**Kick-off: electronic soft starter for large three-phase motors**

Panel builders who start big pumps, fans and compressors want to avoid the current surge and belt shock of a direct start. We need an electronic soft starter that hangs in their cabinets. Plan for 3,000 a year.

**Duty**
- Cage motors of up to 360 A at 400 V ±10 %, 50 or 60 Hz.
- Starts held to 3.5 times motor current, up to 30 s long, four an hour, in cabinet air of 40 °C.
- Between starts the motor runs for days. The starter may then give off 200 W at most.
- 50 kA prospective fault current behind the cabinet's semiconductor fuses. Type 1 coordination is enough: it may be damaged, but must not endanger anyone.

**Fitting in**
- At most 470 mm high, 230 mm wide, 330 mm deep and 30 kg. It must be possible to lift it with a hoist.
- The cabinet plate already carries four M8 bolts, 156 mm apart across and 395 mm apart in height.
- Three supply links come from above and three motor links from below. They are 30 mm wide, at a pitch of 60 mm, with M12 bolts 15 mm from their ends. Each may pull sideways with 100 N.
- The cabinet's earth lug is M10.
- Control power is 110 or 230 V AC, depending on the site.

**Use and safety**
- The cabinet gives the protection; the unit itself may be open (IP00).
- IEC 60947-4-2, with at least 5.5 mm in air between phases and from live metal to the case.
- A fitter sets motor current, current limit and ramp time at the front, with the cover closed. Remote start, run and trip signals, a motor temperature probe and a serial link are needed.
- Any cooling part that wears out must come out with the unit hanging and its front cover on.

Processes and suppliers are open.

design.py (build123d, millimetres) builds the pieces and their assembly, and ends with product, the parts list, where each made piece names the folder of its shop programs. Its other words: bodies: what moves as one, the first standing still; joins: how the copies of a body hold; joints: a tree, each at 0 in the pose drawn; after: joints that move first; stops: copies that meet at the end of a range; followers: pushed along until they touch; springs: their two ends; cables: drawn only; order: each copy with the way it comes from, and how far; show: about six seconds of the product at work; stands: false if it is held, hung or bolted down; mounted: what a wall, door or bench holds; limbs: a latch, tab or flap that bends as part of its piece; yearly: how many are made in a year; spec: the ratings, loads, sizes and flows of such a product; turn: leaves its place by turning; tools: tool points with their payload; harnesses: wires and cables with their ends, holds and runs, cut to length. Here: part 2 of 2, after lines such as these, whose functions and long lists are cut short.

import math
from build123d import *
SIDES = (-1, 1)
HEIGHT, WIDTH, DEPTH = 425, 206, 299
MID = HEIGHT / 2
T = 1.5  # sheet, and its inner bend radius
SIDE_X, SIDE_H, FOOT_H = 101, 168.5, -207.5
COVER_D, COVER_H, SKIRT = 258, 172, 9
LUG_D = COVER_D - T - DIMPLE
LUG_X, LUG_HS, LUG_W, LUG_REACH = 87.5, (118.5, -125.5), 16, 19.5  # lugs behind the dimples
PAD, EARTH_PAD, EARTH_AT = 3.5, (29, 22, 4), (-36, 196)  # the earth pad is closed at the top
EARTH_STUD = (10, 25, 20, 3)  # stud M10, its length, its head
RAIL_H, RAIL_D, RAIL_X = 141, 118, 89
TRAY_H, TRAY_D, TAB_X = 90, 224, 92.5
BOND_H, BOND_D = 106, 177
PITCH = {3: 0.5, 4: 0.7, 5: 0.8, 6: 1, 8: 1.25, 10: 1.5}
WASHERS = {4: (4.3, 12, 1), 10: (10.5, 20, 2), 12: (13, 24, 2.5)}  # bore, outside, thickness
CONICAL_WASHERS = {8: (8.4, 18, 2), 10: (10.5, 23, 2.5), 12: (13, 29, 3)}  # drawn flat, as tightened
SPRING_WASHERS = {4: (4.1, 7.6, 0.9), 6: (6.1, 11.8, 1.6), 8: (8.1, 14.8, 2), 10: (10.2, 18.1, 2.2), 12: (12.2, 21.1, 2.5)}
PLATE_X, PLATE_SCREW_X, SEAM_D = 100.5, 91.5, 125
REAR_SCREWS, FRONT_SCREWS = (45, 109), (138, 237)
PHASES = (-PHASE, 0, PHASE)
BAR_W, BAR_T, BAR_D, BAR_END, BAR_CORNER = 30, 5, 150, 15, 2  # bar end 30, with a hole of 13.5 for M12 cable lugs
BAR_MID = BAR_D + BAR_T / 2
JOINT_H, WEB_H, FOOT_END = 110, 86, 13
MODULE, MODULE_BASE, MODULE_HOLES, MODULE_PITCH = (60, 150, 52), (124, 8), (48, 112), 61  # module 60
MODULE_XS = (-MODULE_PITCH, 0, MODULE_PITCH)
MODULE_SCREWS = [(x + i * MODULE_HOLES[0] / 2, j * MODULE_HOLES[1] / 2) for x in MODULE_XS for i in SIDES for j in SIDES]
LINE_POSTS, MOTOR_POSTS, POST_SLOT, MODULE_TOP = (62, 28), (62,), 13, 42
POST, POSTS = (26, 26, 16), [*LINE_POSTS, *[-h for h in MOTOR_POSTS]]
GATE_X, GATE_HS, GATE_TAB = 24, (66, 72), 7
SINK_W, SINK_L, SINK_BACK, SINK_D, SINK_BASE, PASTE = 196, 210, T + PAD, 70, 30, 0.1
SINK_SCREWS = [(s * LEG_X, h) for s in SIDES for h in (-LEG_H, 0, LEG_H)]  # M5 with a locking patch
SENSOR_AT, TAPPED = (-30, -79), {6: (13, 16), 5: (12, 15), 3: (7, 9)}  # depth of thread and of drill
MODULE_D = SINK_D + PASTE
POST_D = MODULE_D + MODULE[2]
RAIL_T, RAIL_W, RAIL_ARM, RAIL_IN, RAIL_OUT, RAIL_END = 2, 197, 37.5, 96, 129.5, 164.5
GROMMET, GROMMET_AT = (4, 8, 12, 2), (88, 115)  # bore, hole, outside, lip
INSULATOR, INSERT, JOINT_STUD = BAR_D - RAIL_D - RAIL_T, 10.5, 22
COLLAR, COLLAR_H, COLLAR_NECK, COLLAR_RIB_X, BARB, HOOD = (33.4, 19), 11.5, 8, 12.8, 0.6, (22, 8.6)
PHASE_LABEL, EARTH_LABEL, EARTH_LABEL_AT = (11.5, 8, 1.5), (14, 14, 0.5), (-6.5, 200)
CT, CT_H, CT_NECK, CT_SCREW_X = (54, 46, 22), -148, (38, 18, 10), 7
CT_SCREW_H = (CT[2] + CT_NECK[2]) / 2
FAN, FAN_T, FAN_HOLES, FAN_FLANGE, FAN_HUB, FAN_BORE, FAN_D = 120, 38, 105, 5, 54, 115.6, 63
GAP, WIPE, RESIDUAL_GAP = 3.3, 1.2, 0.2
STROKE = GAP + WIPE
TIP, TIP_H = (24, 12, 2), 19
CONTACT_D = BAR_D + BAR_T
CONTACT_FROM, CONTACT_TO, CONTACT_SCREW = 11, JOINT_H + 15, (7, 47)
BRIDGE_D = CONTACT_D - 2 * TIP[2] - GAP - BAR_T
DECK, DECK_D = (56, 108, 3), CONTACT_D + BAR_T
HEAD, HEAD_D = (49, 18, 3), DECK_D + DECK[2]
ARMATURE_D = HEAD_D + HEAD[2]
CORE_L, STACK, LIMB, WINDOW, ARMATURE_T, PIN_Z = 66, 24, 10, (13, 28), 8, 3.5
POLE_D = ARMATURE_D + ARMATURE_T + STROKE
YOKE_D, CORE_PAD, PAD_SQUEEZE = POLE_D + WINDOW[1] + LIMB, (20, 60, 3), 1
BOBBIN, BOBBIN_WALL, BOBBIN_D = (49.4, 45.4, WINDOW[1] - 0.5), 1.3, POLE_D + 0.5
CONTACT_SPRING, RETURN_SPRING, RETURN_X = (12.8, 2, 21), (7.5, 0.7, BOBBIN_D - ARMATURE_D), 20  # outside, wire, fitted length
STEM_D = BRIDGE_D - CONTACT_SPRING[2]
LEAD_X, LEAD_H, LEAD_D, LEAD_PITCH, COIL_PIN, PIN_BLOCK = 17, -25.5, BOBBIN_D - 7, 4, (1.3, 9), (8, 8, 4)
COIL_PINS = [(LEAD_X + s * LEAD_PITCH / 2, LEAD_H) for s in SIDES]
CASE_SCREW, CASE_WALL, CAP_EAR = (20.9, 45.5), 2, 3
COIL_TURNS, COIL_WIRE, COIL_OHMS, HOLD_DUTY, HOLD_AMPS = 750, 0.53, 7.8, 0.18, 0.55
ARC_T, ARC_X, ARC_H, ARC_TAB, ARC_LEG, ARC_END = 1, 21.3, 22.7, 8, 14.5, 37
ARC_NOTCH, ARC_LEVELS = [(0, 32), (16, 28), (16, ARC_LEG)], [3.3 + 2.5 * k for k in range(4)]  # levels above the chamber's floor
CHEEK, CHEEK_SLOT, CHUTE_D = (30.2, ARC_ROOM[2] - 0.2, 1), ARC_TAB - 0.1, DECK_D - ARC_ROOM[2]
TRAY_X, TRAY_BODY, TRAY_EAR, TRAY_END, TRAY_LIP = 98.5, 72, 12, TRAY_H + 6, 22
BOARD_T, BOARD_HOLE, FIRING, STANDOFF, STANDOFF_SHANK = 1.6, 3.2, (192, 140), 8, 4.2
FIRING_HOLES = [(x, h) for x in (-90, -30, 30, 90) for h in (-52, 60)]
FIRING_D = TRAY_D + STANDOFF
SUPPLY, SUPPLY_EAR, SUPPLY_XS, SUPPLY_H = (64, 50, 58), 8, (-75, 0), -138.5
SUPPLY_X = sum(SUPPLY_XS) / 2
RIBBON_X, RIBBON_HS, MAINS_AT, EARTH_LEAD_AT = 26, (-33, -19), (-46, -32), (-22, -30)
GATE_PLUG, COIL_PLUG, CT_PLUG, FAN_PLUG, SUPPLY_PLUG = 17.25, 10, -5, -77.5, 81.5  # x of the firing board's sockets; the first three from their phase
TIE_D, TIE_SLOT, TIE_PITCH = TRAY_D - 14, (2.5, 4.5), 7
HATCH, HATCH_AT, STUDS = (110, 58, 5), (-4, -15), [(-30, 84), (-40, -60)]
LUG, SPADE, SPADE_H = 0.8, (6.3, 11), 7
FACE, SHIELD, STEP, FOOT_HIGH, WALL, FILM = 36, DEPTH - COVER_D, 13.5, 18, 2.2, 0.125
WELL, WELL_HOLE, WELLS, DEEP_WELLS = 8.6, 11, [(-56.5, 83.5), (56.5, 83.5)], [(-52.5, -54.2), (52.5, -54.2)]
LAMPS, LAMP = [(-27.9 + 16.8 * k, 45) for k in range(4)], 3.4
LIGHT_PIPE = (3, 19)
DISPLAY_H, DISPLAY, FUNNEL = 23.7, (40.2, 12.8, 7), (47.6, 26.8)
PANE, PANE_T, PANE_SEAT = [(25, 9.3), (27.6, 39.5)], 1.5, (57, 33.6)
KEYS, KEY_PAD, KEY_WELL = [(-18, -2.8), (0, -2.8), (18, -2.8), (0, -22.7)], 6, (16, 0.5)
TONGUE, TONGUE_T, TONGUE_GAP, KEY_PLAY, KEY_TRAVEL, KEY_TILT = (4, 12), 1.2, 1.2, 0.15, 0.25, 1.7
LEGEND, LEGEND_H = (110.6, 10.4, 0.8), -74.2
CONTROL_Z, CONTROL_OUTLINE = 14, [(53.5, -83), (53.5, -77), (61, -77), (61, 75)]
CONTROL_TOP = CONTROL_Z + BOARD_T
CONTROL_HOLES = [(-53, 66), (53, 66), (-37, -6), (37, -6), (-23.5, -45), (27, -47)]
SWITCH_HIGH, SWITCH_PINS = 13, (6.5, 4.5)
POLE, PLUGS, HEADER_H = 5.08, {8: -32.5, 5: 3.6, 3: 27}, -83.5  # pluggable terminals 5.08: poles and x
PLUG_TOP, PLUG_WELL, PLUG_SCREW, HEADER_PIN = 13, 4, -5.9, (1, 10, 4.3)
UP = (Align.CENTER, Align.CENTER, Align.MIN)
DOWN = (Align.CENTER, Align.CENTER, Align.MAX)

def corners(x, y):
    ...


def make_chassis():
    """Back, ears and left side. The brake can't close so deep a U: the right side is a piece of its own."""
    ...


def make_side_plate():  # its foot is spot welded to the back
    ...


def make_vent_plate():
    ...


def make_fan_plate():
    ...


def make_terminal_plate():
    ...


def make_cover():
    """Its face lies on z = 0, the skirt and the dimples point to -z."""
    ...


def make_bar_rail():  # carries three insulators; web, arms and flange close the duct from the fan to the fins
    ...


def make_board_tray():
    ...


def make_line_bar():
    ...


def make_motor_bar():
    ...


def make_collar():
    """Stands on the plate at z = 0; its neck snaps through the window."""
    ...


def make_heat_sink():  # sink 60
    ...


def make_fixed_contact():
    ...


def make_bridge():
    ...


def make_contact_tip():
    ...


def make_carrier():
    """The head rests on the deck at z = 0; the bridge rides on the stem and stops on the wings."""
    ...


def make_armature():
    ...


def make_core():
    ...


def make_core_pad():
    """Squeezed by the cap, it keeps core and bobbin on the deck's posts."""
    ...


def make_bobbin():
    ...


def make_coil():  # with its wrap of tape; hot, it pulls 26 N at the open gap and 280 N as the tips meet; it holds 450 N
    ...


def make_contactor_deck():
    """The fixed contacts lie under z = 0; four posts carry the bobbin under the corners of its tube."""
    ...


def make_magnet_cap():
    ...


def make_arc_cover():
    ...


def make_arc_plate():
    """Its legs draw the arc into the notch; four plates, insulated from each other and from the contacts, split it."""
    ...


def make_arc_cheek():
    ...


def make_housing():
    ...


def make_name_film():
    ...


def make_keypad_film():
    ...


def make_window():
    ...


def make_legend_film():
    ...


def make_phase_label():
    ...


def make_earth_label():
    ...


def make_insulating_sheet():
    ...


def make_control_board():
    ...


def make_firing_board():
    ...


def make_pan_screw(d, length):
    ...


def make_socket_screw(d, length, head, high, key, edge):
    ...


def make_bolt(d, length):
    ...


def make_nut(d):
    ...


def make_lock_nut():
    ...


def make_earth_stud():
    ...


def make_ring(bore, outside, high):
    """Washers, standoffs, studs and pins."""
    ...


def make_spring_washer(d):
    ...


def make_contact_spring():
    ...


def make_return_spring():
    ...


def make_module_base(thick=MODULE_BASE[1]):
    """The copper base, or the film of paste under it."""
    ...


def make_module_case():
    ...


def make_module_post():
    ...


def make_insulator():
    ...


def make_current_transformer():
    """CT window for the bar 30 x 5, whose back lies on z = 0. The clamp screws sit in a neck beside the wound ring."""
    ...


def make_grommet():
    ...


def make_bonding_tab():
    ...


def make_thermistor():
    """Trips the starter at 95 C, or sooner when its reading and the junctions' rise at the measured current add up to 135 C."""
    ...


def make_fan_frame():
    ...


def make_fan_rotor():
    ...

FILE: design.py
def make_supply():
    with BuildPart() as supply:
        Box(*SUPPLY, align=UP)
        fillet(supply.edges().filter_by(Axis.Z), 3)
        with BuildSketch():
            SlotCenterToCenter(SUPPLY_XS[1] - SUPPLY_XS[0], 11)
            with Locations(*[(x - SUPPLY_X, 0) for x in SUPPLY_XS]):
                Circle(2, mode=Mode.SUBTRACT)
        extrude(amount=SUPPLY_EAR)
    return supply.part


def make_display():
    with BuildPart() as display:
        Box(*DISPLAY, align=UP)
        with BuildSketch(Plane.XY.offset(DISPLAY[2])), GridLocations(9.4, 0, 4, 1):
            with GridLocations(0, 4.6, 1, 3):
                Rectangle(3.6, 0.9)
            with GridLocations(4.9, 4.6, 2, 2):
                Rectangle(0.9, 3.6)
        extrude(amount=-0.2, mode=Mode.SUBTRACT)
    return display.part


def make_switch_body():
    with BuildPart() as body:
        Box(6, 6, 3.5, align=UP)
        with GridLocations(*SWITCH_PINS, 2, 2):  # the legs end at the board
            Box(0.5, 0.7, 1.3, align=UP)
        with Locations((0, 0, 3.5)):
            Hole(1.85, 1.3)
    return body.part


def make_switch_button():
    with BuildPart() as button, Locations((0, 0, SWITCH_HIGH)):
        Cylinder(1.75, SWITCH_HIGH - 2.7, align=DOWN)
    return button.part


def make_header_contact():
    """The angled pin that leads from the board into the plug."""
    side, y, z = HEADER_PIN
    with BuildPart() as pin, Locations((0, y + side / 2, z + side / 2)):
        for size in ((side, side, z + side / 2), (side, y - side, side)):
            Box(*size, align=(Align.CENTER, Align.MAX, Align.MAX))
    return pin.part


def make_header(poles):
    """Its mouth is at y = 0, the board at z = 0."""
    along = (Align.CENTER, Align.MIN, Align.MIN)
    with BuildPart() as header:
        Box(poles * POLE + 2, 12, 8.6, align=along)
        with Locations((0, 0, 1)):
            Box(poles * POLE + 0.1, 8.2, 6.6, align=along, mode=Mode.SUBTRACT)
        with Locations((0, 2, 7)), GridLocations(POLE, 0, poles, 1):
            Box(2.4, 2.4, 2, align=along, mode=Mode.SUBTRACT)
        with GridLocations(POLE, 0, poles, 1):
            add(make_header_contact(), mode=Mode.SUBTRACT)
    return header.part


def make_plug(poles):
    with BuildPart() as plug:
        with BuildSketch(Plane.YZ):
            Polygon((-10.4, -1.8), (0, -1.8), (0, 1.05), (8, 1.05), (8, 7.55), (0, 7.55), (0, 9), (-3, 10), (-3, PLUG_TOP), (-10.4, PLUG_TOP), align=None)
        extrude(amount=poles * POLE / 2, both=True)
        with BuildPart(mode=Mode.PRIVATE) as latch:
            with BuildSketch(Plane.YZ):
                Polygon((-3, 7.5), (4.2, 7.5), (2.1, 8.1), (2.1, 7.55), (0, 7.55), (0, 10.8), (-3, 11.5), align=None)
            extrude(amount=1, both=True)
        with GridLocations(POLE, 0, poles, 1):
            add(latch.part)
            add(make_header_contact(), mode=Mode.SUBTRACT)
            with Locations((0, PLUG_SCREW, PLUG_TOP)):
                CounterBoreHole(1.5, 1.9, PLUG_WELL, 2 * PLUG_WELL)
            with Locations((0, -10.4, 3.5)):
                Box(3, 12, 4.5, mode=Mode.SUBTRACT)
    return plug.part


def make_plug_screw():
    with BuildPart() as screw:
        Cylinder(1.85, 3, align=UP)
        Cylinder(1.5, PLUG_WELL, align=DOWN)
        with Locations((0, 0, 3)):
            Box(0.7, 4, 2, mode=Mode.SUBTRACT)
    return screw.part


# ---- Assembly

def point(x, h, d):
    return [x, -d, MID + h]


def front(x, h, d, turn=0):
    """The piece's z points at the viewer, its y up."""
    return Location(point(x, h, d), (90, 0, turn))


def back(x, h, d):
    return front(x, h, d) * Rot(0, 180, 0)


def end(s, x=0, out=0, d=0):
    """On the top (1) or bottom (-1) of the chassis; the piece's z points outward, its y at the viewer."""
    return Location(point(x, s * (SIDE_H + out), d), (0, 0, 180) if s > 0 else (180, 0, 0))


ENDS = (1, -1)
BOLT_H, INSIDE_D, BOARD_D, FILM_D = MID - BAR_END, COVER_D - T, COVER_D + CONTROL_TOP, DEPTH - FILM
TERMINALS = [(x, s * BOLT_H) for s in ENDS for x in PHASES]
JOINTS = [(x, s * JOINT_H) for s in ENDS for x in PHASES]
MODULE_POSTS = [(x, h) for x in MODULE_XS for h in POSTS]
FAN_SCREWS = [(x, FAN_D + d) for x, d in corners(FAN_HOLES / 2, FAN_HOLES / 2)]
POLE_XS = [x + (k - (n - 1) / 2) * POLE for n, x in PLUGS.items() for k in range(n)]
CHUTES = [front(x, 0, CHUTE_D, turn) for x in PHASES for turn in (0, 180)]
HOOD_FACE = Plane((0, sum(HOOD) / 4, COLLAR_H / 2), (1, 0, 0), (0, COLLAR_H, (HOOD[0] - HOOD[1]) / 2)).location

if __name__ == "__main__":
    m3, m4, case_screw, board_screw, fan_screw, ct_screw = (make_pan_screw(*size) for size in ((3, 6), (4, 6), (3.5, 16), (2.9, 9.5), (4, 14), (4, 10)))
    terminal_plate, rail, line_bar, motor_bar, collar = make_terminal_plate(), make_bar_rail(), make_line_bar(), make_motor_bar(), make_collar()
    deck, cap, arc_cover, arc_plate, carrier, bobbin = make_contactor_deck(), make_magnet_cap(), make_arc_cover(), make_arc_plate(), make_carrier(), make_bobbin()
    tip, cheek = make_contact_tip(), make_arc_cheek()
    assembly = Compound(children=[
        front(0, 0, 0) * make_chassis(),  # Chassis-1
        front(0, 0, 0) * make_side_plate(),  # Side plate-1
        front(*EARTH_AT, PAD) * make_earth_stud(),  # Earth stud-1
        front(*EARTH_AT, PAD + T) * make_ring(*WASHERS[10]),  # Earth washer-1
        front(*EARTH_AT, PAD + T + WASHERS[10][2]) * make_spring_washer(10),  # Earth lock washer-1
        front(*EARTH_AT, PAD + T + WASHERS[10][2] + SPRING_WASHERS[10][2]) * make_nut(10),  # Earth nut-1
        front(*EARTH_LABEL_AT, T) * make_earth_label(),  # Earth label-1
        end(1) * make_vent_plate(),  # Vent plate-1
        end(-1) * make_fan_plate(),  # Fan plate-1
        *[end(s) * terminal_plate for s in ENDS],  # Terminal plate
        *[end(s, i * PLATE_SCREW_X, T, d) * m4 for s in ENDS for d in REAR_SCREWS + FRONT_SCREWS for i in SIDES],  # Plate screw
        *[end(s, x, T, BAR_MID) * collar for s in ENDS for x in PHASES],  # Collar
        *[end(1, x, T, BAR_MID) * HOOD_FACE * make_phase_label() for x in PHASES],  # Phase label
        end(-1, 0, -FAN_T, FAN_D) * make_fan_frame(),  # Fan frame-1
        end(-1, 0, -FAN_T, FAN_D) * make_fan_rotor(),  # Fan rotor-1
        *[end(-1, x, T, d) * fan_screw for x, d in FAN_SCREWS],  # Fan screw
        *[end(-1, x, -FAN_FLANGE, d) * Rot(180, 0, 0) * make_lock_nut() for x, d in FAN_SCREWS],  # Fan nut
        front(0, 0, SINK_BACK) * make_heat_sink(),  # Heat sink-1
        *[back(*at, PAD) * make_socket_screw(5, 12, 9.5, 2.75, 3, 2.3) for at in SINK_SCREWS],  # Sink screw
        front(*SENSOR_AT, SINK_D) * make_thermistor(),  # Thermistor-1
        *[front(x, 0, SINK_D) * make_module_base(PASTE) for x in MODULE_XS],  # Thermal paste
        *[front(x, 0, MODULE_D) * make_module_base() for x in MODULE_XS],  # Module base
        *[front(x, 0, MODULE_D) * make_module_case() for x in MODULE_XS],  # Thyristor module
        *[front(*at, POST_D) * make_module_post() for at in MODULE_POSTS],  # Module terminal
        *[front(*at, MODULE_D + MODULE_BASE[1]) * make_spring_washer(6) for at in MODULE_SCREWS],  # Module lock washer
        *[front(*at, MODULE_D + MODULE_BASE[1] + SPRING_WASHERS[6][2]) * make_socket_screw(6, 20, 10, 6, 5, 0.5) for at in MODULE_SCREWS],  # Module screw
        *[front(0, 0, RAIL_D, turn) * rail for turn in (0, 180)],  # Bar rail
        front(-GROMMET_AT[0], -GROMMET_AT[1], RAIL_D) * make_grommet(),  # Grommet-1
        *[front(i * RAIL_X, s * RAIL_H, RAIL_D + RAIL_T) * m4 for s in ENDS for i in SIDES],  # Rail screw
        *[front(*at, RAIL_D + RAIL_T) * make_insulator() for at in JOINTS],  # Insulator
        *[back(*at, RAIL_D) * make_spring_washer(8) for at in JOINTS],  # Insulator lock washer
        *[back(*at, RAIL_D - SPRING_WASHERS[8][2]) * make_bolt(8, 12) for at in JOINTS],  # Insulator bolt
        *[front(x, 0, BAR_D) * line_bar for x in PHASES],  # Line bar
        *[front(x, 0, BAR_D, 180) * motor_bar for x in PHASES],  # Motor bar
        *[front(*at, POST_D + BAR_T) * make_ring(*CONICAL_WASHERS[10]) for at in MODULE_POSTS],  # Module spring washer
        *[front(*at, POST_D + BAR_T + CONICAL_WASHERS[10][2]) * make_bolt(10, 20) for at in MODULE_POSTS],  # Module bolt
        *[front(*at, DECK_D) * make_ring(*CONICAL_WASHERS[8]) for at in JOINTS],  # Joint spring washer
        *[front(*at, DECK_D + CONICAL_WASHERS[8][2]) * make_nut(8) for at in JOINTS],  # Joint nut
        *[back(*at, BAR_D) * make_ring(*CONICAL_WASHERS[12]) for at in TERMINALS],  # Terminal conical washer
        *[back(*at, BAR_D - CONICAL_WASHERS[12][2]) * make_bolt(12, 40) for at in TERMINALS],  # Terminal bolt
        *[front(*at, CONTACT_D) * make_ring(*WASHERS[12]) for at in TERMINALS],  # Terminal washer
        *[front(*at, CONTACT_D + WASHERS[12][2], 180) * make_spring_washer(12) for at in TERMINALS],  # Terminal spring washer
        *[front(*at, CONTACT_D + WASHERS[12][2] + SPRING_WASHERS[12][2]) * make_nut(12) for at in TERMINALS],  # Terminal nut
        *[front(x, CT_H, BAR_D) * make_current_transformer() for x in PHASES],  # Current transformer
        *[front(x + s * CT_SCREW_X, CT_H + CT_SCREW_H, CONTACT_D + 10) * ct_screw for x in PHASES for s in SIDES],  # Transformer screw
        *[front(x, 0, DECK_D) * deck for x in PHASES],  # Contactor deck
        *[front(x, 0, CONTACT_D, turn) * make_fixed_contact() for x in PHASES for turn in (0, 180)],  # Fixed contact
        *[back(x, s * TIP_H, CONTACT_D) * tip for x in PHASES for s in ENDS],  # Contact tip
        *[front(x, s * TIP_H, BRIDGE_D + BAR_T) * tip for x in PHASES for s in ENDS],  # Contact tip
        *[back(x + u, h, CONTACT_D) * case_screw for x in PHASES for u, h in corners(*CONTACT_SCREW)],  # Contact screw
        *[front(x, 0, BRIDGE_D) * make_bridge() for x in PHASES],  # Contact bridge
        *[front(x, 0, STEM_D) * make_contact_spring() for x in PHASES],  # Contact spring
        *[back(x, 0, STEM_D) * make_ring(*WASHERS[4]) for x in PHASES],  # Stem washer
        *[back(x, 0, STEM_D - WASHERS[4][2]) * case_screw for x in PHASES],  # Stem screw
        *[front(x, 0, HEAD_D) * carrier for x in PHASES],  # Carrier
        *[front(x, 0, ARMATURE_D) * make_armature() for x in PHASES],  # Armature
        *[front(x - 15, 0, ARMATURE_D + PIN_Z) * Rot(0, 90, 0) * make_ring(1.8, 3, 30) for x in PHASES],  # Armature pin
        *[front(x + s * RETURN_X, 0, ARMATURE_D) * make_return_spring() for x in PHASES for s in SIDES],  # Return spring
        *[front(x, 0, BOBBIN_D) * bobbin for x in PHASES],  # Bobbin
        *[front(x, 0, BOBBIN_D) * make_coil() for x in PHASES],  # Coil
        *[back(x + u, h, BOBBIN_D) * make_ring(0, *COIL_PIN) for x in PHASES for u, h in COIL_PINS],  # Coil pin
        *[front(x, 0, POLE_D) * make_core() for x in PHASES],  # Core
        *[front(x, 0, YOKE_D) * make_core_pad() for x in PHASES],  # Core pad
        *[front(x, 0, HEAD_D) * cap for x in PHASES],  # Magnet cap
        *[back(x, 0, DECK_D) * arc_cover for x in PHASES],  # Arc cover
        *[chute * Pos(Z=level) * arc_plate for chute in CHUTES for level in ARC_LEVELS],  # Arc plate
        *[chute * Pos(u, ARC_H) * Plane.YZ.location * cheek for chute in CHUTES for u in (-ARC_X - CHEEK[2], ARC_X)],  # Arc cheek
        *[front(x + u, h, HEAD_D + CAP_EAR) * case_screw for x in PHASES for u, h in corners(*CASE_SCREW)],  # Case screw
        front(0, 0, TRAY_D) * make_board_tray(),  # Board tray-1
        *[front(*at, TRAY_D + T) * m3 for at in corners(TAB_X, TRAY_H)],  # Tray screw
        *[front(*at, TRAY_D) * make_ring(3, STANDOFF_SHANK, STANDOFF) for at in FIRING_HOLES],  # Standoff
        front(0, 0, TRAY_D + T) * make_insulating_sheet(),  # Insulating sheet-1
        front(0, 0, FIRING_D) * make_firing_board(),  # Firing board-1
        *[front(*at, FIRING_D + BOARD_T) * m3 for at in FIRING_HOLES],  # Firing board screw
        front(-TAB_X, BOND_H, BOND_D + LUG) * make_spring_washer(4),  # Tab lock washer-1
        front(-TAB_X, BOND_H, BOND_D + LUG + SPRING_WASHERS[4][2]) * m4,  # Bonding screw-1
        front(0, 0, COVER_D) * make_cover(),  # Cover-1
        *[front(s * LUG_X, h, LUG_D + T) * m4 for s in SIDES for h in LUG_HS],  # Cover screw
        *[back(*at, COVER_D) * make_ring(0, 4, 10) for at in STUDS],  # Bonding stud
        back(*STUDS[0], INSIDE_D) * make_bonding_tab(),  # Bonding tab-1
        *[back(*at, INSIDE_D - LUG) * make_spring_washer(4) for at in STUDS],  # Bonding lock washer
        *[back(*at, INSIDE_D - LUG - SPRING_WASHERS[4][2]) * make_nut(4) for at in STUDS],  # Bonding nut
        back(SUPPLY_X, SUPPLY_H, INSIDE_D) * make_supply(),  # Control supply-1
        *[front(x, SUPPLY_H, COVER_D) * m4 for x in SUPPLY_XS],  # Supply screw
        front(0, 0, COVER_D) * make_housing(),  # Control housing-1
        *[front(*at, COVER_D + WALL) * m3 for at in WELLS + DEEP_WELLS],  # Housing screw
        *[back(*at, FILM_D) * make_ring(0, *LIGHT_PIPE) for at in LAMPS],  # Light pipe
        front(0, 0, FILM_D) * make_keypad_film(),  # Keypad film-1
        front(0, 0, FILM_D) * make_name_film(),  # Name film-1
        front(0, 0, DEPTH - PANE_T) * make_window(),  # Window-1
        front(0, LEGEND_H, COVER_D + FACE - FILM) * make_legend_film(),  # Legend film-1
        front(0, 0, COVER_D + CONTROL_Z) * make_control_board(),  # Control board-1
        *[back(*at, COVER_D + CONTROL_Z) * board_screw for at in CONTROL_HOLES],  # Control board screw
        front(0, DISPLAY_H, BOARD_D) * make_display(),  # LED display-1
        *[front(*at, BOARD_D) * make_switch_body() for at in KEYS],  # Key switch
        *[front(*at, BOARD_D) * make_switch_button() for at in KEYS],  # Key button
        front(PLUGS[8], HEADER_H, BOARD_D) * make_header(8),  # Relay header-1
        front(PLUGS[5], HEADER_H, BOARD_D) * make_header(5),  # Input header-1
        front(PLUGS[3], HEADER_H, BOARD_D) * make_header(3),  # Probe header-1
        *[front(x, HEADER_H, BOARD_D) * make_header_contact() for x in POLE_XS[:8]],  # Relay header contact
        *[front(x, HEADER_H, BOARD_D) * make_header_contact() for x in POLE_XS[8:13]],  # Input header contact
        *[front(x, HEADER_H, BOARD_D) * make_header_contact() for x in POLE_XS[13:]],  # Probe header contact
        front(PLUGS[8], HEADER_H, BOARD_D) * make_plug(8),  # Relay plug-1
        front(PLUGS[5], HEADER_H, BOARD_D) * make_plug(5),  # Input plug-1
        front(PLUGS[3], HEADER_H, BOARD_D) * make_plug(3),  # Probe plug-1
        *[front(x, HEADER_H + PLUG_SCREW, BOARD_D + PLUG_TOP - PLUG_WELL) * make_plug_screw() for x in POLE_XS[:8]],  # Relay plug screw
        *[front(x, HEADER_H + PLUG_SCREW, BOARD_D + PLUG_TOP - PLUG_WELL) * make_plug_screw() for x in POLE_XS[8:13]],  # Input plug screw
        *[front(x, HEADER_H + PLUG_SCREW, BOARD_D + PLUG_TOP - PLUG_WELL) * make_plug_screw() for x in POLE_XS[13:]],  # Probe plug screw
    ])


# ---- Product

FRONT, BACK, ABOVE, BELOW, RIGHT, LEFT = [0, -1, 0], [0, 1, 0], [0, 0, 1], [0, 0, -1], [1, 0, 0], [-1, 0, 0]
POLES = list(enumerate(PHASES, 1))
PLUG_NAMES = {8: "Relay", 5: "Input", 3: "Probe"}
GALVANISED, PBT, IVORY = "galvanised steel DX51D", "PBT-GF30 V0", "#f1ece0 plastic"
THYRISTORS = "twin thyristor module 60 mm, 1600 V 820 A, junction 135 C, insulated base"
FAN_NAME, SWITCH_NAME = "axial fan 120 x 120 x 38, 24 V, 185 m3/h", "long-stem tact key, 6 mm square, 13 high, 1 N, 12 V 50 mA"


def made(folder, material, finish):
    return {"folder": folder, "material": material, "finish": finish}


def unit(name, material, finish, grams, *threads):
    return {"bought": name, "material": material, "finish": finish, "grams": grams, "threads": list(threads)}


def thread(d, z0, z1, x=0, y=0, male=False):
    return {"male": male, "d": d, "pitch": PITCH[d], "from": [x, y, z0], "to": [x, y, z1]}


def spring_washer(d, grams):
    return unit("spring lock washer M{}, DIN 127 B, {} x {} x {}".format(d, *SPRING_WASHERS[d]), "zinc steel", "zinc steel", grams)


def conical_washer(d, grams):
    return unit("conical spring washer M{}, DIN 6796, {} x {} x {}".format(d, *CONICAL_WASHERS[d]), "spring steel", "zinc steel", grams)


def terminal_block(poles, name):
    header, plug = (f"pluggable {part} 5.08, {poles} poles, 250 V 12 A" for part in ("terminal header", "screw terminal plug"))
    seat = PLUG_TOP - PLUG_WELL
    threads = [thread(3, seat, seat - 3.2, (k - (poles - 1) / 2) * POLE, PLUG_SCREW) for k in range(poles)]
    return {f"{name} header": unit(header, "PA6 V0", "#e4dcc8 plastic", 0.3 * poles),
            f"{name} header contact": unit(header, "brass", "tin", 0.1),
            f"{name} plug": unit(plug, "PA6 V0", "#e4dcc8 plastic", 1.4 * poles, *threads),
            f"{name} plug screw": unit(plug, "zinc steel", "steel", 0.4, thread(3, 0, -PLUG_WELL, male=True))}


def some(name, count, lot=1):
    """The copies in the given lot of `count`."""
    return [f"{name}-{count * (lot - 1) + k + 1}" for k in range(count)]


def put(copies, way=FRONT, travel=40):
    return {"put": [copies] if isinstance(copies, str) else copies, "from": way, "travel": travel}


def group(name, first, *steps):
    return {"group": name, "steps": [{"put": [first]}, *steps]}


def contactor_steps(k):
    return [
        *[group(f"contact {n}", f"Fixed contact-{n}", put(f"Contact tip-{n}", BACK)) for n in (2 * k - 1, 2 * k)],
        group(f"bridge {k}", f"Contact bridge-{k}", put(some("Contact tip", 2, k + 3))),
        group(f"carrier {k}", f"Carrier-{k}", put(f"Armature-{k}"), put(f"Armature pin-{k}", RIGHT, 50)),
        group(f"magnet {k}", f"Bobbin-{k}", put(some("Coil pin", 2, k), BACK), {"put": [f"Coil-{k}"], "in_place": "wound"}, put(f"Core-{k}"), put(f"Core pad-{k}")),
        *[group(f"chute {n}", f"Arc cheek-{2 * n - 1}", put(some("Arc plate", 4, n), way), put(f"Arc cheek-{2 * n}", way)) for n, way in ((2 * k - 1, RIGHT), (2 * k, LEFT))],
        group(f"chamber {k}", f"Arc cover-{k}", put(f"@chute {2 * k - 1}"), put(f"@chute {2 * k}")),
        group(f"contactor {k}", f"Contactor deck-{k}",
              put(f"@contact {2 * k - 1}", BACK), put(f"@contact {2 * k}", BACK), put(some("Contact screw", 4, k), BACK),
              put(f"@carrier {k}", FRONT, 70), put(f"@bridge {k}", BACK), put(f"Contact spring-{k}", BACK), put(f"Stem washer-{k}", BACK),
              put(f"Stem screw-{k}", BACK), put(some("Return spring", 2, k)), put(f"@magnet {k}"), put(f"Magnet cap-{k}", FRONT, 70),
              put(f"@chamber {k}", BACK, 60), put(some("Case screw", 4, k), FRONT, 70))]


def rail_steps(k, s, *more):
    return [group(f"rail {k}", f"Bar rail-{k}", put(some("Insulator", 3, k)), put(some("Insulator lock washer", 3, k), BACK), put(some("Insulator bolt", 3, k), BACK), *more),
            {"put": [f"@rail {k}"], "path": [[0, -5, 0], [0, 0, -s * JOINT_H], [0, -DEPTH, 0]]}, put(some("Rail screw", 2, k))]


def lead(name, ref, x, s, far, way, wires, after=None, **holds):
    """A sleeved, twisted pair from a socket on the top (1) or bottom (-1) edge of the firing board, round the tray to a tie on its lip, and on to the power section."""
    return {"name": name, "after": after or far["on"],
            "ends": {"board": {"board": "Firing board-1", "ref": ref, "after": "Tray screw-1", "keyed": "wire colour, and a tie before each socket"}, "far": far},
            "holds": {"tie": {"tie": "Board tray-1", "at": point(x, s * (TRAY_BODY + 3), TIE_D), "along": BACK, "after": "Tray screw-1"}, **holds},
            "runs": [{"via": ["board", 60, point(x, s * (TRAY_BODY + 20), TRAY_D + 6), "tie", *way, "far"], "cover": "sleeve"}],
            "wires": [[net, f"board.{n}", f"far.{n}", *kind] for n, (net, *kind) in enumerate(wires, 1)]}


def tail(copy, at, out, by="lead"):
    return {"on": copy, "by": by, "at": at, "out": out, "row": RIGHT, "pitch": 2}


def phase_leads(k, x):
    for s, cathode, colour in ((-1, f"L{k}", "yellow"), (1, f"T{k}", "white")):
        tabs = {"on": f"Thyristor module-{k}", "by": "spade 2.8", "at": point(MODULE_XS[k - 1] + s * GATE_X, sum(GATE_HS) / 2, MODULE_D + MODULE_TOP + 1),
                "out": FRONT, "row": [0, 0, s], "pitch": GATE_HS[1] - GATE_HS[0]}
        yield lead(f"Gate {cathode}", f"J{k}{2 + s}", x + s * GATE_PLUG, 1, tabs, [88],
                   [(f"G_{cathode}", f"AWG22 silicone 600 V {colour}", 0.1), (cathode, "AWG22 silicone 600 V red", 0.1)][::s])
    pins = {**tail(f"Coil pin-{2 * k}", point(x + LEAD_X, LEAD_H - COIL_PIN[0] / 2, LEAD_D), BELOW, "solder"), "pitch": LEAD_PITCH}
    yield lead(f"Bypass coil {k}", f"J{k}4", x + COIL_PLUG, -1, pins, [75, point(x + LEAD_X - 2, -62, LEAD_D + 5)],
               [(f"COIL{k}", "AWG22 blue", HOLD_AMPS), ("+24V", "AWG22 red", HOLD_AMPS)], f"Coil-{k}")
    yield lead(f"Current {k}", f"J{k}5", x + CT_PLUG, -1, tail(f"Current transformer-{k}", point(x - 12, CT_H, BAR_MID + (CT[1] + 1) / 2), FRONT),
               [95, point(x - 9, -JOINT_H, 188)], [(f"CT{k}", "AWG24 white", 0.1), ("VREF", "AWG24 black", 0.1)])


def fan_leads():
    """The fan's plug lies beside it and comes out with it."""
    wires = [("FAN_LOW", "AWG24 black", 0.3), ("+24V", "AWG24 red", 0.3)]
    plug = {"by": "JST SM 2", "at": point(-78, -150, 70), "row": RIGHT}
    yield lead("Fan feed", "J3", FAN_PLUG, -1, {**plug, "out": BACK, "mates": "Fan.plug", "fitted_in_place": True, "after": "@fan unit"},
               [102, "grommet", 110, point(-86, -122, 50)], wires, "Rail screw-3",
               grommet={"by": "Grommet-1", "at": point(-GROMMET_AT[0], -GROMMET_AT[1], RAIL_D + RAIL_T / 2), "along": BACK})
    yield {"name": "Fan", "after": "@fan unit",
           "ends": {"fan": {**tail("Fan frame-1", point(-FAN / 2, FAN_T - SIDE_H - FAN_FLANGE / 2, 105), LEFT), "row": FRONT}, "plug": {**plug, "out": FRONT, "mates": "Fan feed.far"}},
           "runs": [["fan", 45, "plug"]], "wires": [[net, f"plug.{n}", f"fan.{n}", *kind] for n, (net, *kind) in enumerate(wires, 1)]}


def ring(copy, at, out):
    return {"on": copy, "by": "ring M4", "at": at, "out": out}


product = {
    "name": "Motor soft starter, 410 A, with internal bypass",
    "yearly": 3000,
    "pieces": {
        "Chassis": made("chassis", GALVANISED, "zinc steel"),
        "Side plate": made("side_plate", GALVANISED, "zinc steel"),
        "Vent plate": made("vent_plate", GALVANISED, "zinc steel"),
        "Fan plate": made("fan_plate", GALVANISED, "zinc steel"),
        "Terminal plate": made("terminal_plate", GALVANISED, "zinc steel"),
        "Bar rail": made("bar_rail", GALVANISED, "zinc steel"),
        "Board tray": made("board_tray", GALVANISED, "zinc steel"),
        "Cover": made("cover", "steel DC01", "#232c32 paint"),
        "Heat sink": made("heat_sink", "aluminium 6063-T6", "aluminium"),
        "Line bar": made("line_bar", "copper ETP", "tin"),
        "Motor bar": made("motor_bar", "copper ETP", "tin"),
        "Collar": made("collar", "PA6-GF30 V0", "black plastic"),
        "Fixed contact": made("fixed_contact", "copper ETP", "silver"),
        "Contact bridge": made("contact_bridge", "copper ETP", "silver"),
        "Contact tip": made("contact_tip", "silver contact AgSnO2", "silver"),
        "Contact spring": made("contact_spring", "stainless steel 304", "stainless steel"),
        "Return spring": made("return_spring", "stainless steel 304", "stainless steel"),
        "Contactor deck": made("contactor_deck", "BMC", "grey plastic"),
        "Magnet cap": made("magnet_cap", PBT, "grey plastic"),
        "Arc cover": made("arc_cover", "BMC", "grey plastic"),
        "Carrier": made("carrier", PBT, "black plastic"),
        "Bobbin": made("bobbin", PBT, "black plastic"),
        "Arc plate": made("arc_plate", "steel DC01", "nickel"),
        "Arc cheek": made("arc_cheek", "vulcanised fibre", "#8c3b2a plastic"),
        "Core pad": made("core_pad", "foam", "black rubber"),
        "Armature": made("armature", "electrical steel M400-50A", "steel"),
        "Core": made("core", "electrical steel M400-50A", "steel"),
        "Coil": made("coil", "copper winding", "copper"),
        "Control housing": made("control_housing", "PC-ABS V0", IVORY),
        "Keypad film": made("keypad_film", "polyester film", IVORY),
        "Name film": made("name_film", "polyester film", IVORY),
        "Legend film": made("legend_film", "polyester film", "#e6e7ee plastic"),
        "Phase label": made("phase_label", "polyester film", "white plastic"),
        "Earth label": made("earth_label", "polyester film", "white plastic"),
        "Insulating sheet": made("insulating_sheet", "polyester film", "white plastic"),
        "Window": made("window", "PC", "#7a1410 clear plastic"),
        "Firing board": made("firing_board", "FR4", "green plastic"),
        "Control board": made("control_board", "FR4", "green plastic"),
        "Module base": unit(THYRISTORS, "nickel-plated copper", "nickel", 520),
        "Thyristor module": unit(THYRISTORS, PBT, "light grey plastic", 700),
        "Module terminal": unit(THYRISTORS, "nickel-plated copper", "nickel", 85, thread(10, 0, -POST[2])),
        "Thermal paste": unit("thermal paste 3 W/mK, stencilled 0.1 thick", "thermal grease", "grey plastic", 1.8),
        "Insulator": unit("busbar insulator 30 high, M8 insert and M8 x 22 stud", "BMC with steel inserts", "red plastic", 42,
                          thread(8, 0, INSERT), thread(8, INSULATOR, INSULATOR + JOINT_STUD, male=True)),
        # The transformers are wound to order, narrow enough for the pitch of the bars; the supply is potted to order with two tapped ears
        "Current transformer": unit("current transformer 500/0.1 A, window 31 x 6, with leads", "PC V0 with iron and copper", "black plastic", 185,
                                    *[thread(4, (CT_NECK[1] + BAR_T + 1) / 2, BAR_T + 1, s * CT_SCREW_X, CT_SCREW_H) for s in SIDES]),
        # It gives 20 W in run; at -10 C the last coil's pull-in (3.5 A), two held coils, fan, gates and control board take 4.6 A for 0.1 s
        "Control supply": unit("encapsulated power supply 85-264 V AC to 24 V 5 A 120 W, double insulated, with leads", PBT, "black plastic", 320,
                               *[thread(4, 0, SUPPLY_EAR, x - SUPPLY_X) for x in SUPPLY_XS]),
        "Grommet": unit("rubber grommet for an 8 mm hole, 8 x 4, 2 mm panel", "rubber", "black rubber", 0.6),
        "Bonding tab": unit("angled spade tab 6.3 x 0.8 with M4 eye", "brass", "tin", 0.9),
        "Coil pin": unit("knurled solder pin 1.3 x 9", "brass", "tin", 0.1),
        "Light pipe": unit("light pipe 3 x 19", "PC", "#303030 clear plastic", 0.16),
        "Thermistor": unit("screw-in NTC thermistor 10k, M3 stud, with leads", "brass", "brass", 1.8, thread(3, 0, -6, male=True)),
        "Fan frame": unit(FAN_NAME, "pbt, glass-filled", "black plastic", 180),
        "Fan rotor": unit(FAN_NAME, "pbt, glass-filled, on a steel ring magnet", "dark grey plastic", 124),
        "LED display": unit("LED display, 4 digits of 10 mm, red, common anode", "epoxy", "#4a0406 plastic", 5),
        "Key switch": unit(SWITCH_NAME, "pa6", "black plastic", 0.25),
        "Key button": unit(SWITCH_NAME, "pom", "grey plastic", 0.13),
        **{name: piece for block in PLUG_NAMES.items() for name, piece in terminal_block(*block).items()},
        **{name: {"bought": "ISO7045 M4x6"} for name in ("Plate screw", "Rail screw", "Bonding screw")},
        **{name: {"bought": "ISO7045 M4x6", "finish": "blackened steel"} for name in ("Cover screw", "Supply screw")},
        **{name: {"bought": "ISO7045 M3x6"} for name in ("Tray screw", "Firing board screw", "Housing screw")},
        **{name: {"bought": "TAPPING 3.5x16"} for name in ("Contact screw", "Stem screw", "Case screw")},

        **{name: {"bought": size} for name, size in {
            "Control board screw": "TAPPING 2.9x9.5", "Fan screw": "ISO7045 M4x14", "Fan nut": "ISO10511 M4", "Sink screw": "ISO7380 M5x12",
            "Module screw": "ISO4762 M6x20", "Module bolt": "ISO4017 M10x20", "Joint nut": "ISO4032 M8", "Transformer screw": "ISO7045 M4x10", "Insulator bolt": "ISO4017 M8x12",
            "Terminal bolt": "ISO4017 M12x40", "Terminal washer": "ISO7089 M12", "Terminal nut": "ISO4032 M12", "Standoff": "STANDOFF M3x8",
            "Earth washer": "ISO7089 M10", "Earth nut": "ISO4032 M10", "Bonding stud": "STUD M4x10", "Bonding nut": "ISO4032 M4"}.items()},
        "Terminal spring washer": spring_washer(12, 4),
        "Terminal conical washer": conical_washer(12, 12.4),
        "Module spring washer": conical_washer(10, 6.4),
        "Joint spring washer": conical_washer(8, 3.1),
        "Module lock washer": spring_washer(6, 0.9),
        "Insulator lock washer": spring_washer(8, 1.6),
        "Earth stud": unit("projection weld screw M{} x {}, head {} x {}".format(*EARTH_STUD), "cold-heading steel C10C", "zinc steel", 21, thread(10, 0, EARTH_STUD[1], male=True)),
        "Earth lock washer": spring_washer(10, 2.6),
        "Bonding lock washer": spring_washer(4, 0.2),
        "Tab lock washer": spring_washer(4, 0.2),
        "Stem washer": unit("large or penny washer ISO7093 M4, 12 x 1, zinc steel", "zinc steel", "zinc steel", 0.8),
        "Armature pin": unit("slotted spring pin ISO 8752 3 x 30", "spring steel", "blackened steel", 1),
    },
    "bodies": {
        "frame": ["Chassis-1"],
        "rotor": ["Fan rotor-1"],
        **{f"carrier {k}": [f"{name}-{k}" for name in ("Carrier", "Armature", "Armature pin", "Stem washer", "Stem screw")] for k, _ in POLES},
        **{f"bridge {k}": [f"Contact bridge-{k}", *some("Contact tip", 2, k + 3)] for k, _ in POLES},
        **{f"button {k}": [f"Key button-{k}"] for k, _ in enumerate(KEYS, 1)},
    },
    "joins": [
        ["Side plate-1", "Chassis-1", "weld"],  # spot welds at 40
        ["Earth stud-1", "Chassis-1", "weld"],  # projection weld
        *[[stud, "Cover-1", "press"] for stud in some("Bonding stud", 2)],
        *[[post, "Board tray-1", "press"] for post in some("Standoff", 8)],
        *[[collar, f"Terminal plate-{k}", "snap"] for k in (1, 2) for collar in some("Collar", 3, k)],
        *[[f"Contact tip-{n}", f"Fixed contact-{n}", "solder"] for n in range(1, 7)],  # silver brazed by induction, so that the arms stay hard
        *[[tip, f"Contact bridge-{k}", "solder"] for k, _ in POLES for tip in some("Contact tip", 2, k + 3)],
        *[[plate, cheek, "press"] for n in range(1, 7) for plate in some("Arc plate", 4, n) for cheek in some("Arc cheek", 2, n)],
        *[[pin, f"Bobbin-{k}", "press"] for k, _ in POLES for pin in some("Coil pin", 2, k)],
        *[[f"{a}-{k}", f"{b}-{k}", "glue"] for k, _ in POLES for a, b in (("Core pad", "Core"), ("Phase label", "Collar"))],
        ["Earth label-1", "Chassis-1", "glue"], ["Insulating sheet-1", "Board tray-1", "glue"], ["Grommet-1", "Bar rail-2", "snap"],
        *[[pipe, "Control housing-1", "glue"] for pipe in some("Light pipe", 4)],
        *[[f"Armature pin-{k}", f"Armature-{k}", "press"] for k, _ in POLES],
        *[[f"Coil-{k}", f"Bobbin-{k}", "glue"] for k, _ in POLES],  # wound on and varnished
        *[[f"{film}-1", "Control housing-1", "glue"] for film in ("Keypad film", "Name film", "Legend film", "Window")],
        *[[part, "Control board-1", "solder"] for part in ("LED display-1", *some("Key switch", 4))],
        *[[f"{name} header-1", "Control board-1", "solder"] for name in PLUG_NAMES.values()],  # by their contacts, which pass through the board
        *[[f"{name} plug-1", f"{name} header-1", "snap"] for name in PLUG_NAMES.values()],
    ],
    "joints": [
        {"name": "fan", "type": "hinge", "on": "frame", "moves": "rotor", "at": point(0, FAN_T - SIDE_H, FAN_D), "axis": ABOVE},
        *[{"name": f"bypass {k}", "type": "slide", "on": "frame", "moves": f"carrier {k}", "at": point(x, 0, DECK_D), "axis": FRONT, "range": [0, STROKE]} for k, x in POLES],
        *[{"name": f"wipe {k}", "type": "slide", "on": f"carrier {k}", "moves": f"bridge {k}", "at": point(x, 0, BRIDGE_D), "axis": BACK, "range": [0, WIPE]} for k, x in POLES],
        *[{"name": f"switch {k}", "type": "slide", "on": "frame", "moves": f"button {k}", "at": point(*at, BOARD_D + SWITCH_HIGH), "axis": BACK, "range": [0, KEY_TRAVEL]}
          for k, at in enumerate(KEYS, 1)],
    ],
    "limbs": [{"name": f"key {k}", "of": "Control housing-1", "at": point(x, h - TONGUE[1], DEPTH - WALL + TONGUE_T / 2), "axis": LEFT, "range": [0, KEY_TILT],
               "box": [[x - KEY_PAD / 2 - 0.1, h - TONGUE[1] + 0.2, CONTROL_TOP + SWITCH_HIGH - 0.5], [x + KEY_PAD / 2 + 0.1, h + KEY_PAD / 2 + 0.1, SHIELD + 1]]}
              for k, (x, h) in enumerate(KEYS, 1)],
    "stops": [stop for k, _ in POLES for stop in ({"joint": f"bypass {k}", "at": 0, "between": [f"Carrier-{k}", f"Contactor deck-{k}"]},
                                                  {"joint": f"bypass {k}", "at": STROKE, "between": [f"Armature-{k}", f"Core-{k}"]})],
    "followers": [
        *[{"joint": f"wipe {k}", "between": [f"Contact tip-{2 * k + 6}", f"Contact tip-{2 * k}"], "toward": -1} for k, _ in POLES],
        *[{"joint": f"switch {k}", "between": [f"Key button-{k}", f"key {k}"], "toward": -1} for k, _ in enumerate(KEYS, 1)],
    ],
    "springs": [
        *[{"copy": f"Contact spring-{k}", "from": [f"carrier {k}", point(x, 0, STEM_D)], "to": [f"bridge {k}", point(x, 0, BRIDGE_D)]} for k, x in POLES],
        *[{"copy": copy, "from": [f"carrier {k}", point(x + s * RETURN_X, 0, ARMATURE_D)], "to": ["frame", point(x + s * RETURN_X, 0, BOBBIN_D)]}
          for k, x in POLES for s, copy in zip(SIDES, some("Return spring", 2, k))],
    ],
    "harnesses": [
        *[harness for pole in POLES for harness in phase_leads(*pole)],
        *fan_leads(),
        lead("Thermistor", "J4", SENSOR_AT[0], -1, tail("Thermistor-1", point(*SENSOR_AT, SINK_D + 8), FRONT),
             [134], [("NTC", "AWG26 PTFE white"), ("GND", "AWG26 PTFE black")]),
        {"name": "24 V", "after": "Bonding nut-1",
         "ends": {"supply": {**tail("Control supply-1", point(SUPPLY_X + SUPPLY[0] / 2, SUPPLY_H + 14, INSIDE_D - SUPPLY[2] + 8), RIGHT), "row": ABOVE, "pitch": 3},
                  "board": {"board": "Firing board-1", "ref": "J1", "after": "@cover"}},
         "runs": [{"via": ["supply", 270, point(35, -155, 205), point(85, -150, 205), point(60, -115, 222), point(62, -155, 240), point(85, -135, 240), "board"], "cover": "sleeve"}],
         "wires": [["+24V", "supply.1", "board.1", "AWG20 red", 2.5], ["GND", "supply.2", "board.2", "AWG20 black", 2.5]]},
        {"name": "Control mains", "after": "Bonding nut-1",
         "ends": {"supply": {**tail("Control supply-1", point(SUPPLY_X - 18, SUPPLY_H + SUPPLY[1] / 2, INSIDE_D - 9), ABOVE), "pitch": 4},
                  "board": {"board": "Control board-1", "ref": "J5"}},
         "runs": [{"via": ["supply", 90, point(SUPPLY_X - 15, -60, INSIDE_D - 11), "board"], "cover": "sleeve"}],
         "wires": [["FUSED", "supply.1", "board.1", "AWG20 600 V brown", 0.6], ["CL2", "supply.2", "board.3", "AWG20 600 V blue", 0.6]]},
        {"name": "Control earth", "after": "Supply screw-1",
         "ends": {"board": {"board": "Control board-1", "ref": "J6"}, "stud": ring("Bonding stud-2", point(*STUDS[1], INSIDE_D), RIGHT)},
         "runs": [["board", 60, point(-16, -48, INSIDE_D - 10), "stud"]], "wires": [["GND>PE", "board.1", "stud.1", "0.75 mm2 green-yellow"]]},
        {"name": "Cover bond", "after": "Bonding screw-1",  # the shortest of the cover's three leads: it lets the cover come 150 off, for unplugging
         "ends": {"spade": {"on": "Bonding tab-1", "by": "spade 6.3", "at": point(STUDS[0][0], STUDS[0][1] + SPADE_H, INSIDE_D - 4), "out": BACK, "row": RIGHT, "after": "@cover"},
                  "tab": ring("Bonding screw-1", point(-TAB_X, BOND_H, BOND_D), ABOVE)},
         "runs": [["spade", 200, point(-15, 110, 210), point(-30, 152, 220), point(-82, 152, 205), "tab"]], "wires": [["PE", "spade.1", "tab.1", "2.5 mm2 green-yellow"]]},
        {"name": "Ribbon", "after": "Tray screw-1",  # its slack hangs below the tray
         "ends": {"firing": {"board": "Firing board-1", "ref": "J2", "exit": BELOW}, "control": {"board": "Control board-1", "ref": "J4", "exit": BELOW}},
         "runs": [["firing", 280, *[point(RIBBON_X, h, d) for h, d in ((-90, 244), (-140, 228), (-158, 240), (-135, 252), (-60, 252))], "control"]],
         "cables": [{"kind": "ribbon 26-way", "from": "firing", "to": "control", "amps": 0.3}]},
    ],
    "order": [
        {"put": ["Chassis-1"]}, put("Side plate-1"), put("Earth stud-1", BACK), put("Earth washer-1"), put("Earth lock washer-1"), put("Earth nut-1"),
        {"put": ["Heat sink-1"], "turn": {"at": point(0, -SINK_L / 2, SINK_BACK), "axis": RIGHT, "angle": 60}, "path": [[0, 0, 80], [0, -DEPTH, 0]]},
        put(some("Sink screw", 6), BACK),
        {"put": ["Vent plate-1"], "path": [[0, 0, 5], [0, -DEPTH, 0]]}, put(some("Plate screw", 4), ABOVE),
        *rail_steps(1, 1), *rail_steps(2, -1, put("Grommet-1")), put("Thermistor-1", FRONT, DEPTH), put(some("Thermal paste", 3), FRONT, DEPTH),
        *[put([f"Module base-{k}", f"Thyristor module-{k}", *some("Module terminal", 3, k)], FRONT, DEPTH) for k, _ in POLES],
        put(some("Module lock washer", 12), FRONT, DEPTH), put(some("Module screw", 12), FRONT, DEPTH), put(some("Line bar", 3), FRONT, DEPTH),
        *[step for k, _ in POLES for step in (group(f"output {k}", f"Motor bar-{k}", put(f"Current transformer-{k}", BELOW, 90), put(some("Transformer screw", 2, k))),
                                              put(f"@output {k}", FRONT, DEPTH))],
        *[step for k, way in ((1, ABOVE), (2, BELOW))  # studs and collars line the loose bars up; only then are they bolted
          for step in (group(f"end {k}", f"Terminal plate-{k}", put(some("Collar", 3, k), way)), put(f"@end {k}", way, 70), put(some("Plate screw", 4, 2 * k), way))],
        put(some("Module spring washer", 9), FRONT, DEPTH), put(some("Module bolt", 9), FRONT, DEPTH),
        *[step for k, _ in POLES for step in (*contactor_steps(k), put(f"@contactor {k}", FRONT, DEPTH))],
        put(some("Joint spring washer", 6), FRONT, DEPTH), put(some("Joint nut", 6), FRONT, DEPTH),
        group("fan unit", "Fan plate-1", put(["Fan frame-1", "Fan rotor-1"], ABOVE), put(some("Fan screw", 4), BELOW),
              *[{"put": some("Fan nut", 2, k), "path": [[0, 0, 10], [s * 40, 0, 0]]} for k, s in enumerate(SIDES, 1)]),
        put("@fan unit", BELOW, 100), put(some("Plate screw", 4, 3), BELOW),
        group("tray", "Board tray-1", put(some("Standoff", 8), BACK), put("Insulating sheet-1"), put("Firing board-1"), put(some("Firing board screw", 8))),
        put("@tray", FRONT, 60), put(some("Tray screw", 4)), put("Tab lock washer-1", FRONT, 100), put("Bonding screw-1", FRONT, 100),
        group("control board", "Control board-1", put("LED display-1"),
              *[put([f"{name} header-1", *some(f"{name} header contact", n)]) for n, name in PLUG_NAMES.items()],
              *[put([f"Key switch-{k}", f"Key button-{k}"]) for k, _ in enumerate(KEYS, 1)]),
        group("control module", "Control housing-1", put("@control board", BACK), put(some("Control board screw", 6), BACK),
              put(["Window-1", *some("Light pipe", 4)]), put(["Keypad film-1", "Name film-1", "Legend film-1"])),
        group("cover", "Cover-1", put(some("Bonding stud", 2)), put("@control module"), put(some("Housing screw", 4), FRONT, 50),
              put("Control supply-1", BACK), put(some("Supply screw", 2)), put("Bonding tab-1", BACK), put(some("Bonding lock washer", 2), BACK), put(some("Bonding nut", 2), BACK)),
        put("@cover", FRONT, 60), put(some("Cover screw", 4)),
        *[put([f"{name} plug-1", *some(f"{name} plug screw", n)], BELOW, 25) for n, name in PLUG_NAMES.items()],
        put(["Earth label-1", *some("Phase label", 3)]), put(some("Terminal conical washer", 6), BACK),
        put(some("Terminal bolt", 6), BACK), put(some("Terminal washer", 6)), put(some("Terminal spring washer", 6)), put(some("Terminal nut", 6)),
    ],
    "show": [
        {"light": True, "seconds": 0.8},
        {"move": {"key 3": KEY_TILT}, "seconds": 0.4}, {"move": {"key 3": 0}, "seconds": 0.3},
        {"move": {"fan": 1080}, "seconds": 2, "steady": True},
        *[{"move": {"fan": 1080 + 108 * k, f"bypass {k}": STROKE}, "seconds": 0.2, "steady": True} for k, _ in POLES],
        {"move": {"fan": 2160}, "seconds": 1.4, "steady": True},
        {"move": {f"bypass {k}": 0 for k, _ in POLES}, "seconds": 0.5},
    ],
    "stands": False,
    "mounted": ["Chassis-1"],
    "spec": {
        # 50 kA holds behind the cabinet's semiconductor fuses, with type 1 coordination: the bypass may weld, which the starter senses and reports
        "size": [WIDTH, DEPTH, HEIGHT], "volts": 440, "amps": 410, "hz": 50, "ka": 50, "watts_lost": 177, "cooling": "forced air", "ip": "IP00",
        "mates": [["Line bar-2", "bar end 30", point(0, BOLT_H, CONTACT_D), FRONT], ["Motor bar-2", "bar end 30", point(0, -BOLT_H, CONTACT_D), FRONT],
                  ["Terminal bolt-2", "stud M12"], ["Terminal bolt-5", "stud M12"], ["Earth stud-1", "stud M10"],
                  ["Module base-2", "module 60"], ["Heat sink-1", "sink 60", point(0, 0, SINK_D), FRONT], ["Current transformer-2", "CT window 30"]],
        "swap": {"pull": BELOW, "grip": "Fan plate-1", "release": "four screws, then the plug that comes out with the fan", "live": False, "tools": True},
    },
}
